Fitters who pipe vacuum pumps, gas panels and cooling circuits need a connector that joins plain 1/2 inch tube to equipment with O-ring face seal ports. The equipment must come out sideways for service, without the line being pulled back. The tube is cut on site and joined with two spanners: no welding, flaring or threading. Both joints must open and close again. The lines carry nitrogen, argon, helium, dry air or water, indoors.

The connector mates with:
- a flat, ungrooved gland, 10.2 mm bore and 20 mm outside, drawn up by a 7/8-14 UNF-2B nut that needs 7 mm of full thread and reaches 13 mm back from the seal face;
- annealed 316 tube to ASTM A269, 12.7 ±0.13 mm outside, 1.24 mm wall.

We sell 10,000 a year. We run bar-fed lathes, machining centres, presses and welding cells. We buy castings, forgings, mouldings, seals, springs and plating; our heat treaters offer vacuum hardening, induction hardening and nitriding, but no low-temperature carburising.

| Need | Target or limit |
|---|---|
| Works cost | 18 euros at most |
| Length before tightening | 52 mm at most |
| Width, any direction | 32 mm at most |
| Mass | 110 g at most |
| Clear passage | 9 mm at least |
| Working range | 1e-6 mbar to 150 bar |
| Overpressure, once | 600 bar, no burst, tube held |
| Temperature, baking included | -15 to 130 °C |
| Helium leak | 1e-8 std cm³/s at most |
| Tightening torque on the tube | 60 N m at most |
| Line spread to free the equipment | 1 mm at most |

**Design reasoning**

**What the line does to the connector**

At 150 bar the pressure pushes the tube out with 15 MPa × 127 mm² = 1.9 kN. At 600 bar that becomes 7.6 kN, which sets the grip. The leak limit sets the finish of the seals. The spanners add a third load: whatever grips the tube is forced home by a thread, and that force may well exceed the pressure's.

**Gripping plain tube**

A rubber ring squeezed on the tube would seal, but it holds only by friction, which is no answer to 7.6 kN. A single metal ferrule has to be hard enough to bite and soft enough to seal, and the two conflict. I split the work. A front ferrule of unhardened surface seals against the body and the tube, and a back ferrule with a hard nose bites.

A bolted plate could push the ferrules. Around a 17.1 mm chamber, with 1.5 mm of wall and 8.5 mm bolt heads each side, it would be 37 mm wide, over the 32 mm limit. A nut on the axis stays inside.

**One body, not a stub and a union**

A face seal stub plugged into a straight tube union would use existing patterns. Each tube end needs 22.9 mm of length and the face seal end 14.4 mm, so the pair is at least 60 mm long. The second nut adds about 26 g. Both limits are broken. One 35 mm body carries both ends, with its hexagon between the threads.

**A face that lets go sideways**

A spigot with a radial ring inside the gland's bore would have to be withdrawn by its own length, and its groove and wall would eat into the 9 mm passage. A ring in a flat face needs neither. The gland is flat, so the groove is ours.

The passage is 10.2 mm, matching the gland. Outside it stands a 0.5 mm inner wall, then a groove from 11.2 to 17.5 mm diameter, which leaves a 1.0 mm flat rim at the face once its edge is rounded. A 3.53 mm cord would need a groove about 4.2 mm wide and leave almost no rim. A 1.78 mm cord at the same squeeze gives only 0.43 mm of compression to absorb errors.

I take the standard AS568-111 ring, 10.77 × 2.62 mm:
- Stretched 4% over the inner wall, it stays in when the joint opens, and its cord thins to 2.58 mm.
- In a groove 1.95 mm deep the squeeze is 0.63/2.58 = 24%. The gland stops metal to metal, so depth, not torque, sets it.
- Ring volume over groove volume is 226/276 = 82%, which leaves room for the rubber to expand.

FKM covers -23 to 204 °C. Nitrile is doubtful at 130 °C, and silicone lets far more gas through.

**Cones that close in order**

The body's seat is a 20° cone, measured from the axis, with a 16 mm mouth. The front ferrule's side is 12°, so its R0.3 nose touches first, on a 14.0 mm circle 2.8 mm inside the mouth and clear of the thin lip. Driven in, the nose closes on the tube.

The front ferrule's rear is a 45° cone. The back ferrule's nose is 40°, so its tip touches first and is turned inward. A recess in its bore leaves a 0.68 mm hinge for that.

The nut turns 1 1/4 turns past finger-tight: 1.25 × 1.27 = 1.59 mm. I estimate that the front ferrule takes about 1.0 mm of it, the back nose 0.4 mm more and the hinge the rest.

**Torque, and why the nut is silvered**

I estimate 22 to 26 kN of pull-up force. With friction of 0.1 the torque is 24 kN × (0.20 + 0.1 × (10.5 + 7.9)) mm = 49 N m, for pitch, thread and shoulder. Stainless on bare stainless, at 0.25, would need 115 N m and might gall. So the nut's thread and shoulder are silver plated and the outside is masked.

The thread is 3/4-20 UNEF. Its lead angle of about 1.3° keeps the nut set.

**Metal that carries it**

Brass machines cheaply, but its zinc is unwelcome in a baked vacuum line. Body, nut and front ferrule are 316. In the nut, 26 kN over the 143 mm² outside the thread is 182 MPa, too near the yield of annealed 316, so the bar is strain-hardened to 515 MPa.

The weakest pressure wall is the rim round the ring groove, 1.15 mm thick just behind the face: 15 × 17.5/(2 × 1.15) = 114 MPa at 150 bar, and 457 MPa at 600 bar, ignoring the help of the groove floor.

The back ferrule must be harder than the tube. Carburised 316 would suit, but our heat treaters don't offer it. I use 17-4PH, overaged to H1150M so that its core yields at 520 MPa and can hinge, with the nose nitrided 0.05 mm deep to 65 HRC. It sits outside the seals and stays dry.

**Bar stock and chuckings**

The cost limit decides the blanks. A forged body would save metal, since 137 g of bar becomes a 66 g part, but every sealing face and thread would still be turned, and dies would have to be paid for. Hexagon bar supplies the spanner flats as drawn. The body takes 15/16 inch bar, because 7/8 inch flats would be level with the seal thread's crests. The nut takes 7/8 inch; 13/16 inch would leave only 0.8 mm over its thread.

Turning asks these things of the shapes:
- Both body threads end in relief necks, 19.4 and 17.2 mm in diameter. The gland's nut finds 8.5 mm of full thread, where it needs 7 mm, and its 13 mm reach ends 1.4 mm short of the hexagon.
- The ring groove opens to the face and is cut in the same chucking as face and passage. Socket, seat and nut thread share the other.
- The nut's thread, chamber and shoulder share one chucking.
- The front ferrule's cones, nose and bore are finished together, so parting off touches no seal.
- The back ferrule's recess is shallow enough for one boring tool. A second chucking finishes its heel.

Groove floor, seat and the front ferrule's sealing faces are turned to Ra 0.4 µm with a circular lay. Only the O-ring is bought as a finished piece.

**Getting the tube through loose ferrules**

Socket and ferrules are bored 12.9 mm, which passes the largest tube, 12.83 mm. The nut's hole is 13.0 mm. The back ferrule's 16.9 mm flange can sag 0.1 mm in the 17.1 mm chamber, and a 12.7 mm tube can sit 0.15 mm off centre in the hole. The ferrule's 13.5 mm lead-in catches 0.4 mm, more than both together.

**Putting it together**

1. Wash and dry the metal pieces; inspect seat and groove.
2. Film the ring with lubricant and press it into the groove untwisted.
3. Drop in the front ferrule, then the back ferrule, noses first.
4. Run the nut on finger-tight, look through its hole at the ferrules, cap the face and bag.

**Check against the brief**

| Need | Verdict |
|---|---|
| Works cost, 18 euros | Not costed, which must be done before release; bar stock, a standard ring and hardening only the smallest metal part serve it |
| Length, 52 mm | Met: 45.8 mm with the ring standing proud |
| Width, 32 mm | Met: 27.5 mm over the body's corners |
| Mass, 110 g | Met: 97 g |
| Passage, 9 mm | Met: 10.2 mm |
| 1e-6 mbar to 150 bar | Walls hold 150 bar by calculation, and also the 200 bar I rate them for (152 MPa in the rim, which yields at 515 MPa); vacuum to be tested |
| 600 bar, tube held | To be tested; the bite must hold 7.6 kN |
| -15 to 130 °C | Met: the ring allows -23 to 204 °C; baking stops at 150 °C |
| Helium leak | Missed once helium has soaked through the FKM ring, which then passes a few 1e-7 std cm³/s at 1 bar; the metal seals are to be tested. Holding the limit takes a metal ring, with groove, seating load and gland finish to be worked out: before release the buyer must say whether to pay for one, renewed at each opening, or accept the rubber's leak |
| Torque, 60 N m | To be tested; about 50 N m estimated |
| Line spread, 1 mm | Met: 0.63 mm, the ring's height above the face |

Only the count of turns stops the nut, and a tube pulled up too little could shoot out under pressure. Fitters therefore get a gap gauge that, at the first pull-up, no longer enters between nut and body hexagon once the nut is home. At general limits the gap could be out by about 0.7 mm either way, and a nut advanced by only 0.2 mm could pass. So each of the four metal pieces is held within 0.04 mm along the axis, between the circles where it bears or from there to the gap: 0.16 mm in all.

The gap is 4.3 mm when finger-tight and at most 4.3 - 1.59 + 0.16 = 2.87 mm when home, so the gauge is 2.9 mm thick. The least advance that it passes is 4.3 - 0.16 - 2.9 = 1.24 mm, about one turn. Before release, pull-up and pull-out tests must show that a tube gripped by that little holds 7.6 kN; if it doesn't, gauge and limits have to be set anew.

The model doesn't have the metal face seal: it still has the FKM ring and its groove.

These weak spots remain:
- Wrenching the nut without a tube ruins the ferrules, so the fitters' instructions must forbid it.
- The front ferrule's tail has 0.25 mm a side to lift and may use nearly all of it. This stays open: if the section through the bite shows it touching the nut, the tail must be turned slimmer.
- The seat may yield slightly under the ferrule. Its stress is still to be worked out, and the wall around it thickened if a reopened joint leaks.
- Tube heavier than the brief's could need about 75 N m.
- The back ferrule resists salt air less well than carburised 316 would.
- The ferrules stay on the tube for good, so a new tube needs new ones.

First articles get leak, burst and pull-out tests and a section through the bite. Whether both joints seal again after opening isn't shown yet, so the leak test is to be repeated on remade joints.

design.py (build123d, millimetres) builds the pieces and their assembly, and ends with product, the parts list, where each made piece names the folder of its shop programs. Its other words: bodies: what moves as one, the first standing still; joins: how the copies of a body hold; joints: a tree, each at 0 in the pose drawn; after: joints that move first; followers: pushed along until they touch; order: each copy with the way it comes from, and how far; show: about six seconds of the product at work; comes_out: pulls right out; pushed: stays until it is moved on; yearly: how many are made in a year; spec: the ratings, loads, sizes and flows of such a product; tolerances: datums, sizes and fits that matter, by piece.

FILE: design.py
"""Connector from a 1/2 inch O-ring face seal to 1/2 inch tube, with twin ferrules, finger-tight as sold."""
from math import cos, radians, tan

from build123d import *


def cone_length(small, large, angle):
    """Length of a cone between two diameters; angles are measured from the axis."""
    return (large - small) / 2 / tan(radians(angle))


STEEL = "stainless steel 316"  # ASTM A479 bar, strain-hardened level 2, yield 515 MPa
GRIP_STEEL = "stainless steel 17-4PH"  # ASTM A564 bar, H1150M, yield 520 MPa: its core hinges as the 316 does
CASE_DEPTH, CASE_HRC = 0.05, 65  # four times as hard as the hardest tube
TUBE_D = 12.7  # annealed 1/2 inch tube, ASTM A269, within 0.13
TUBE_BORE = TUBE_D + 0.2  # socket and ferrules
SEAL_RA = 0.4  # groove floor, ferrule seat, and the front ferrule's cone, nose and bore: turned, circular lay
CONE_BAND, CONE_RUNOUT = 0.5, 0.02  # seat, front cone and nut shoulder: degrees either way, and mm to the bore
# Along the axis, mm either way: between a ferrule's bearing circles, from the seat's to the body hexagon's face,
# and from the nut shoulder's to the nut's mouth. The fitters' 2.9 mm gap gauge relies on it
GAP_BAND = 0.04

# Body: z runs from the seal face to the tube end
BODY_L = 35.0
BORE = 10.2  # 1/2 inch face seal
BODY_AF, BODY_AC = 23.81, 27.5  # 15/16 inch hexagon bar, across flats and corners
HEX_FROM, HEX_TO = 14.4, 23.4
HEX_FACE_D, HEX_ANGLE = 23.5, 75
SEAL_D, SEAL_PITCH = 22.23, 1.814  # 7/8-14 UNF-2A, ASME B1.1
SEAL_FACE_D = 19.8
SEAL_NECK_D, SEAL_NECK_FROM = 19.4, 11.1
NECK_R = 0.5
RING_ID, RING_CORD = 10.77, 2.62  # AS568-111
GROOVE_ID, GROOVE_OD = 11.2, 17.5  # the inner wall keeps the ring by 4% of stretch; squeezed, it spreads to the outer
FITTED_CORD = 2.58  # the ring is drawn as fitted, thinned by that stretch
GROOVE_DEPTH = 1.95  # the user's gland meets the face at 24% of squeeze (21 to 28 at the limits) and 82% of fill
FLOOR_R, EDGE_R = 0.3, 0.15  # the groove's corners, and the edges that the ring passes
BORE_CHAMFER = 0.1
STUD_D, STUD_PITCH = 19.05, 1.27  # 3/4-20 UNEF-2A and 2B, ASME B1.1
STUD_NECK_D, STUD_NECK_TO = 17.2, 25.3
PILOT_L = 0.5  # plain end that starts the nut
SOCKET_DEPTH = 12.7  # the tube stops 22.9 from the nut's end
SEAT_D, SEAT_ANGLE = 16.0, 20  # the front ferrule bears deep in this cone, clear of the thin lip

# Ferrules: z runs from the nose
FRONT_L, FRONT_NOSE_D, FRONT_ANGLE = 7.6, 13.9, 12  # slimmer than the seat, so the nose seals first
NOSE_R = 0.3  # burnishes the seat
EASE_D, EASE_L = 13.0, 0.15  # the bore's edge at the nose
TAIL_D = 16.6  # leaves the tail room to lift in the nut
CAM_D, CAM_ANGLE = 15.0, 45  # rear cone that closes the back ferrule
BACK_L, BACK_NOSE_D, BACK_ANGLE = 3.8, 13.5, 40  # slimmer than that cone, so the tip bites first
WALL_D, WALL_ROOT_D = 14.7, 15.3  # the wall widens toward the flange
FLANGE_D, FLANGE_FROM, HEEL_D = 16.9, 2.2, 14.0
DRIVE_D = 16.6  # chamfered from here, clear of the corner in the nut
RECESS_D, RECESS_FROM, RECESS_AT, RECESS_TO = 14.0, 1.0, 2.4, 3.0  # the hinge in the bore
ENTRY_D, ENTRY_FROM = 13.5, 3.3  # catches the tube wherever the loose ferrule lies in the nut
DRIVE_ANGLE = 75  # flange and nut shoulder

# Nut: z runs from its mouth
NUT_L = 17.5
NUT_AF, NUT_AC = 22.23, 25.7  # 7/8 inch hexagon bar, across flats and corners
COLLAR_D, COLLAR_FROM, COLLAR_R = 21.8, 14.6, 0.5
NUT_ANGLE = 60
MOUTH_D = 19.9
NUT_THREAD_L = 9.0  # room for the 1 1/4 turns of pull-up and for remakes
CORE_D, CORE_TO = 17.8, 10.3  # the thread's core and run-out
CHAMBER_D = FLANGE_D + 0.2  # keeps the loose ferrules in line with the tube
NUT_HOLE, HOLE_CHAMFER = TUBE_D + 0.3, 0.3
NUT_TURN = -5

# Finger-tight: seat, front ferrule, back ferrule and nut shoulder just touch
NUT_AT = 27.7
NOSE_FACE_D = FRONT_NOSE_D - 2 * NOSE_R * tan(radians(45 - FRONT_ANGLE / 2))
FRONT_AT = BODY_L - NOSE_R - cone_length(NOSE_FACE_D + 2 * NOSE_R / cos(radians(SEAT_ANGLE)), SEAT_D, SEAT_ANGLE)
BACK_AT = FRONT_AT + FRONT_L - cone_length(BACK_NOSE_D, CAM_D, CAM_ANGLE)
HEEL_IN_NUT = BACK_AT + BACK_L - NUT_AT
SHOULDER_FROM = HEEL_IN_NUT - cone_length(HEEL_D, CHAMBER_D, DRIVE_ANGLE)
SHOULDER_TO = HEEL_IN_NUT + cone_length(NUT_HOLE, HEEL_D, DRIVE_ANGLE)

SEAL_FROM = cone_length(SEAL_FACE_D, SEAL_D, 45)
SEAL_TO = SEAL_NECK_FROM - cone_length(SEAL_NECK_D, SEAL_D, 45)
STUD_CHAMFER = cone_length(STUD_NECK_D, STUD_D, 45)
STUD_FROM, STUD_TO = STUD_NECK_TO + STUD_CHAMFER, BODY_L - PILOT_L - STUD_CHAMFER
SEAT_FROM = BODY_L - cone_length(TUBE_BORE, SEAT_D, SEAT_ANGLE)
FRONT_CONE_TO = cone_length(FRONT_NOSE_D, TAIL_D, FRONT_ANGLE)
CAM_FROM = FRONT_L - cone_length(TUBE_BORE, CAM_D, CAM_ANGLE)
BACK_NOSE_TO = cone_length(BACK_NOSE_D, WALL_D, BACK_ANGLE)
DRIVE_FROM = BACK_L - cone_length(HEEL_D, DRIVE_D, DRIVE_ANGLE)
FLANGE_TO = DRIVE_FROM - cone_length(DRIVE_D, FLANGE_D, 45)
CHAMBER_FROM = CORE_TO + cone_length(CHAMBER_D, CORE_D, 45)
AXIS_Z = BODY_AF / 2


def half_section(*corners):
    """The outline of a turned feature, from (diameter, z) corners."""
    with BuildSketch(Plane.XZ, mode=Mode.PRIVATE) as section:
        Polygon(*[(d / 2, z) for d, z in corners], align=None)
    return section.sketch


def hexagon(flats, corners, start, end, face_d, angle):
    """A length of hexagon bar whose corners are chamfered at both ends."""
    drop = cone_length(face_d, corners, angle)
    with BuildPart(mode=Mode.PRIVATE) as bar:
        with BuildSketch(Plane.XY.offset(start)):
            RegularPolygon(flats / 2, 6, major_radius=False)
        extrude(amount=end - start)
        revolve(half_section((0, start), (face_d, start), (corners, start + drop), (corners, end - drop),
                             (face_d, end), (0, end)), Axis.Z, mode=Mode.INTERSECT)
    return bar.part


def rim(part, d, z):
    """The round edge of that diameter at that height."""
    return [e for e in part.edges().filter_by(GeomType.CIRCLE)
            if abs(2 * e.radius - d) < 0.01 and abs(e.arc_center.Z - z) < 0.01]


def make_body():
    with BuildPart() as body:
        add(hexagon(BODY_AF, BODY_AC, HEX_FROM, HEX_TO, HEX_FACE_D, HEX_ANGLE))
        # seal thread and its relief neck
        revolve(half_section((0, 0), (SEAL_FACE_D, 0), (SEAL_D, SEAL_FROM), (SEAL_D, SEAL_TO),
                             (SEAL_NECK_D, SEAL_NECK_FROM), (SEAL_NECK_D, HEX_FROM), (0, HEX_FROM)), Axis.Z)
        # relief neck, nut thread and pilot
        revolve(half_section((0, HEX_TO), (STUD_NECK_D, HEX_TO), (STUD_NECK_D, STUD_NECK_TO), (STUD_D, STUD_FROM),
                             (STUD_D, STUD_TO), (STUD_NECK_D, BODY_L - PILOT_L), (STUD_NECK_D, BODY_L),
                             (0, BODY_L)), Axis.Z)
        fillet(rim(body, SEAL_NECK_D, HEX_FROM) + rim(body, STUD_NECK_D, HEX_TO), NECK_R)
        # O-ring groove
        with BuildSketch():
            Circle(GROOVE_OD / 2)
            Circle(GROOVE_ID / 2, mode=Mode.SUBTRACT)
        extrude(amount=GROOVE_DEPTH, mode=Mode.SUBTRACT)
        fillet(rim(body, GROOVE_ID, GROOVE_DEPTH) + rim(body, GROOVE_OD, GROOVE_DEPTH), FLOOR_R)
        fillet(rim(body, GROOVE_ID, 0) + rim(body, GROOVE_OD, 0), EDGE_R)
        # passage, tube socket and ferrule seat
        with Locations((0, 0, BODY_L)):
            CounterBoreHole(BORE / 2, TUBE_BORE / 2, SOCKET_DEPTH)
        revolve(half_section((TUBE_BORE, SEAT_FROM), (SEAT_D, BODY_L), (TUBE_BORE, BODY_L)), Axis.Z, mode=Mode.SUBTRACT)
        chamfer(rim(body, BORE, 0), BORE_CHAMFER)
    return body.part


def make_tube_nut():
    with BuildPart() as nut:
        add(hexagon(NUT_AF, NUT_AC, 0, COLLAR_FROM, COLLAR_D, NUT_ANGLE))
        with BuildSketch(Plane.XY.offset(COLLAR_FROM)):
            Circle(COLLAR_D / 2)
        extrude(amount=NUT_L - COLLAR_FROM)
        fillet(rim(nut, COLLAR_D, NUT_L), COLLAR_R)
        # thread, run-out, ferrule chamber, driving shoulder and tube hole
        revolve(half_section((0, 0), (STUD_D, 0), (STUD_D, NUT_THREAD_L), (CORE_D, NUT_THREAD_L), (CORE_D, CORE_TO),
                             (CHAMBER_D, CHAMBER_FROM), (CHAMBER_D, SHOULDER_FROM), (NUT_HOLE, SHOULDER_TO),
                             (NUT_HOLE, NUT_L), (0, NUT_L)), Axis.Z, mode=Mode.SUBTRACT)
        chamfer(rim(nut, STUD_D, 0), (MOUTH_D - STUD_D) / 2)
        chamfer(rim(nut, NUT_HOLE, NUT_L), HOLE_CHAMFER)
    return nut.part


def make_front_ferrule():
    with BuildPart() as ferrule:
        revolve(half_section((EASE_D, 0), (FRONT_NOSE_D, 0), (TAIL_D, FRONT_CONE_TO), (TAIL_D, FRONT_L),
                             (CAM_D, FRONT_L), (TUBE_BORE, CAM_FROM), (TUBE_BORE, EASE_L)), Axis.Z)
        fillet(rim(ferrule, FRONT_NOSE_D, 0), NOSE_R)
    return ferrule.part


def make_back_ferrule():
    with BuildPart() as ferrule:
        # nose, tapered wall and flange
        revolve(half_section((TUBE_BORE, 0), (BACK_NOSE_D, 0), (WALL_D, BACK_NOSE_TO), (WALL_ROOT_D, FLANGE_FROM),
                             (FLANGE_D, FLANGE_FROM), (FLANGE_D, FLANGE_TO), (DRIVE_D, DRIVE_FROM), (HEEL_D, BACK_L),
                             (ENTRY_D, BACK_L), (TUBE_BORE, ENTRY_FROM)), Axis.Z)
        # hinge recess
        revolve(half_section((TUBE_BORE, RECESS_FROM), (RECESS_D, RECESS_AT), (TUBE_BORE, RECESS_TO)),
                Axis.Z, mode=Mode.SUBTRACT)
    return ferrule.part


def make_o_ring():
    with BuildPart() as ring:
        Torus((GROOVE_ID + FITTED_CORD) / 2, FITTED_CORD / 2)
    return ring.part


def on_axis(x, turn=0):
    """A place on the fitting's axis; the body lies on a flat of its hexagon."""
    return Location((x, 0, AXIS_Z), (0, 90, 30 + turn))


if __name__ == "__main__":
    assembly = Compound(children=[
        on_axis(0) * make_body(),  # Body-1
        on_axis(GROOVE_DEPTH - FITTED_CORD / 2) * make_o_ring(),  # O-ring-1
        on_axis(FRONT_AT) * make_front_ferrule(),  # Front ferrule-1
        on_axis(BACK_AT) * make_back_ferrule(),  # Back ferrule-1
        on_axis(NUT_AT, NUT_TURN) * make_tube_nut(),  # Tube nut-1
    ])

ALONG = [1, 0, 0]
SOCKET_WALL = [TUBE_BORE / 2, 0, BODY_L - SOCKET_DEPTH / 2]
GROOVE_FLOOR = [(GROOVE_ID + GROOVE_OD) / 4, 0, GROOVE_DEPTH]
FRONT_BORE = [TUBE_BORE / 2, 0, CAM_FROM / 2]
CHAMBER_WALL = [CHAMBER_D / 2, 0, (CHAMBER_FROM + SHOULDER_FROM) / 2]
RATED_BAR, CELSIUS = 200, [-23, 204]  # the FKM ring sets the temperatures
PULL_UP = 450  # degrees past finger-tight
STROKE = STUD_PITCH * PULL_UP / 360 + 0.1  # with the play between the pieces
NUT_OFF, BACK_OFF, FRONT_OFF = 18 * 360, 7, 4

product = {
    "name": "O-ring face seal to tube connector, 1/2 inch",
    "yearly": 10000,
    "pieces": {
        "Body": {"folder": "body", "material": STEEL, "finish": "stainless steel", "threads": [
            {"male": True, "d": SEAL_D, "pitch": SEAL_PITCH, "from": [0, 0, SEAL_FROM], "to": [0, 0, SEAL_TO]},
            {"male": True, "d": STUD_D, "pitch": STUD_PITCH, "from": [0, 0, STUD_FROM], "to": [0, 0, STUD_TO]}]},
        # silver on thread and shoulder only; the outside is masked
        "Tube nut": {"folder": "tube_nut", "material": STEEL, "finish": "satin stainless steel", "inside": "silver", "threads": [
            {"male": False, "d": STUD_D, "pitch": STUD_PITCH, "from": [0, 0, 0], "to": [0, 0, NUT_THREAD_L]}]},
        "Front ferrule": {"folder": "front_ferrule", "material": STEEL, "finish": "stainless steel"},
        "Back ferrule": {"folder": "back_ferrule", "material": GRIP_STEEL, "finish": "stainless steel"},
        "O-ring": {"bought": f"ORING {RING_ID}x{RING_CORD}", "material": "rubber FKM", "finish": "black rubber"},
    },
    "bodies": {"body": ["Body-1", "O-ring-1"], "nut": ["Tube nut-1"],
               "back ferrule": ["Back ferrule-1"], "front ferrule": ["Front ferrule-1"]},
    "joins": [["O-ring-1", "Body-1", "press"]],  # it clings by its own stretch and lifts out for service
    # 0 is finger-tight. Pull-up takes about 50 N m, ends by counting turns, and stays set by the thread's friction.
    # The ferrules are loose rings, centred by the nut's chamber and their cones; the user's tube is left out
    "joints": [
        {"name": "nut", "type": "screw", "on": "body", "moves": "nut", "at": [NUT_AT, 0, AXIS_Z], "axis": ALONG,
         "pitch": STUD_PITCH, "range": [-PULL_UP, NUT_OFF], "comes_out": True},
        {"name": "back ferrule", "type": "slide", "on": "body", "moves": "back ferrule", "at": [BACK_AT, 0, AXIS_Z],
         "axis": ALONG, "range": [-STROKE, BACK_OFF], "after": {"nut": NUT_OFF}, "comes_out": True},
        {"name": "front ferrule", "type": "slide", "on": "body", "moves": "front ferrule", "at": [FRONT_AT, 0, AXIS_Z],
         "axis": ALONG, "range": [-STROKE, FRONT_OFF], "after": {"nut": NUT_OFF, "back ferrule": BACK_OFF}, "comes_out": True},
    ],
    # In pull-up both ferrules close on the tube for good: the front one advances about 1.0, the back one's nose 0.4 more
    # as it bites, and its hinge takes the rest.
    "followers": [
        {"joint": "back ferrule", "between": ["Back ferrule-1", "Tube nut-1"], "pushed": True},
        {"joint": "front ferrule", "between": ["Front ferrule-1", "Back ferrule-1"], "pushed": True},
    ],
    "order": [
        {"put": ["Body-1"]},
        {"put": ["O-ring-1"], "from": [-1, 0, 0], "travel": 6},
        {"put": ["Front ferrule-1"], "from": ALONG, "travel": 10},
        {"put": ["Back ferrule-1"], "from": ALONG, "travel": 10},
        {"put": ["Tube nut-1"], "from": ALONG, "travel": 20},
    ],
    "show": [
        {"move": {"nut": NUT_OFF}, "seconds": 1.5},
        {"move": {"back ferrule": BACK_OFF, "front ferrule": FRONT_OFF}, "seconds": 1},
        {"move": {"back ferrule": 0, "front ferrule": 0}, "seconds": 1},
        {"move": {"nut": 0}, "seconds": 1.5},
        {"move": {"nut": -PULL_UP}, "seconds": 1.5},
    ],
    # Round and plane faces; the cones' limits are CONE_BAND, CONE_RUNOUT, GAP_BAND and SEAL_RA, gauged at the lathe
    "tolerances": {
        "Body": {"general": "ISO 2768-fH", "datums": [[(GROOVE_OD + SEAL_FACE_D) / 4, 0, 0], SOCKET_WALL],
                 "features": [{"at": SOCKET_WALL, "size": "JS9", "ra": 0.8},
                              {"at": GROOVE_FLOOR, "place": 0.02, "ra": SEAL_RA},
                              *[{"at": [d / 2, 0, GROOVE_DEPTH / 2], "size": "JS10", "ra": 0.8} for d in (GROOVE_ID, GROOVE_OD)]]},
        "Front ferrule": {"general": "ISO 2768-fH", "datums": [[(CAM_D + TAIL_D) / 4, 0, FRONT_L], FRONT_BORE],
                          "features": [{"at": FRONT_BORE, "size": "JS9", "ra": SEAL_RA}]},
        "Back ferrule": {"general": "ISO 2768-fH",
                         "features": [{"at": [0, 0, RECESS_FROM / 2], "size": "JS9"},
                                      {"at": [FLANGE_D / 2, 0, (FLANGE_FROM + FLANGE_TO) / 2], "size": "js10"}]},
        "Tube nut": {"general": "ISO 2768-fH", "datums": [[(MOUTH_D + COLLAR_D) / 4, 0, 0], CHAMBER_WALL],
                     "features": [{"at": CHAMBER_WALL, "size": "JS10"}]},
    },
    "spec": {
        "size": [NUT_AT + NUT_L + FITTED_CORD - GROOVE_DEPTH, BODY_AC, BODY_AF], "grams": 97,
        # The seal end takes a flat gland in a 7/8-14 female nut; a beaded gland and metal gasket are another system
        "mates": [["Body-1", "O-ring face for a flat 1/2 inch gland, 7/8-14 UNF", [0, 0, AXIS_Z], [-1, 0, 0]],
                  ["Body-1", "twin-ferrule socket 1/2", [BODY_L, 0, AXIS_Z], ALONG]],
        "vacuum": ["Body-1", "O-ring-1", "Front ferrule-1"], "wetted": ["Body-1", "O-ring-1", "Front ferrule-1"],
        "meets": ["N2", "Ar", "He", "dry air", "water"], "mbar": 1e-7, "bar": RATED_BAR, "bake_c": 150, "range_c": CELSIUS,
        "celsius": CELSIUS, "loads": [{"in": "Body-1", "bar": RATED_BAR}],
        "flows": [{"of": "nitrogen", "bar": RATED_BAR, "in": [1, 0, AXIS_Z], "out": [NUT_AT + NUT_L - 1, 0, AXIS_Z], "bore": 10}],
    },
}
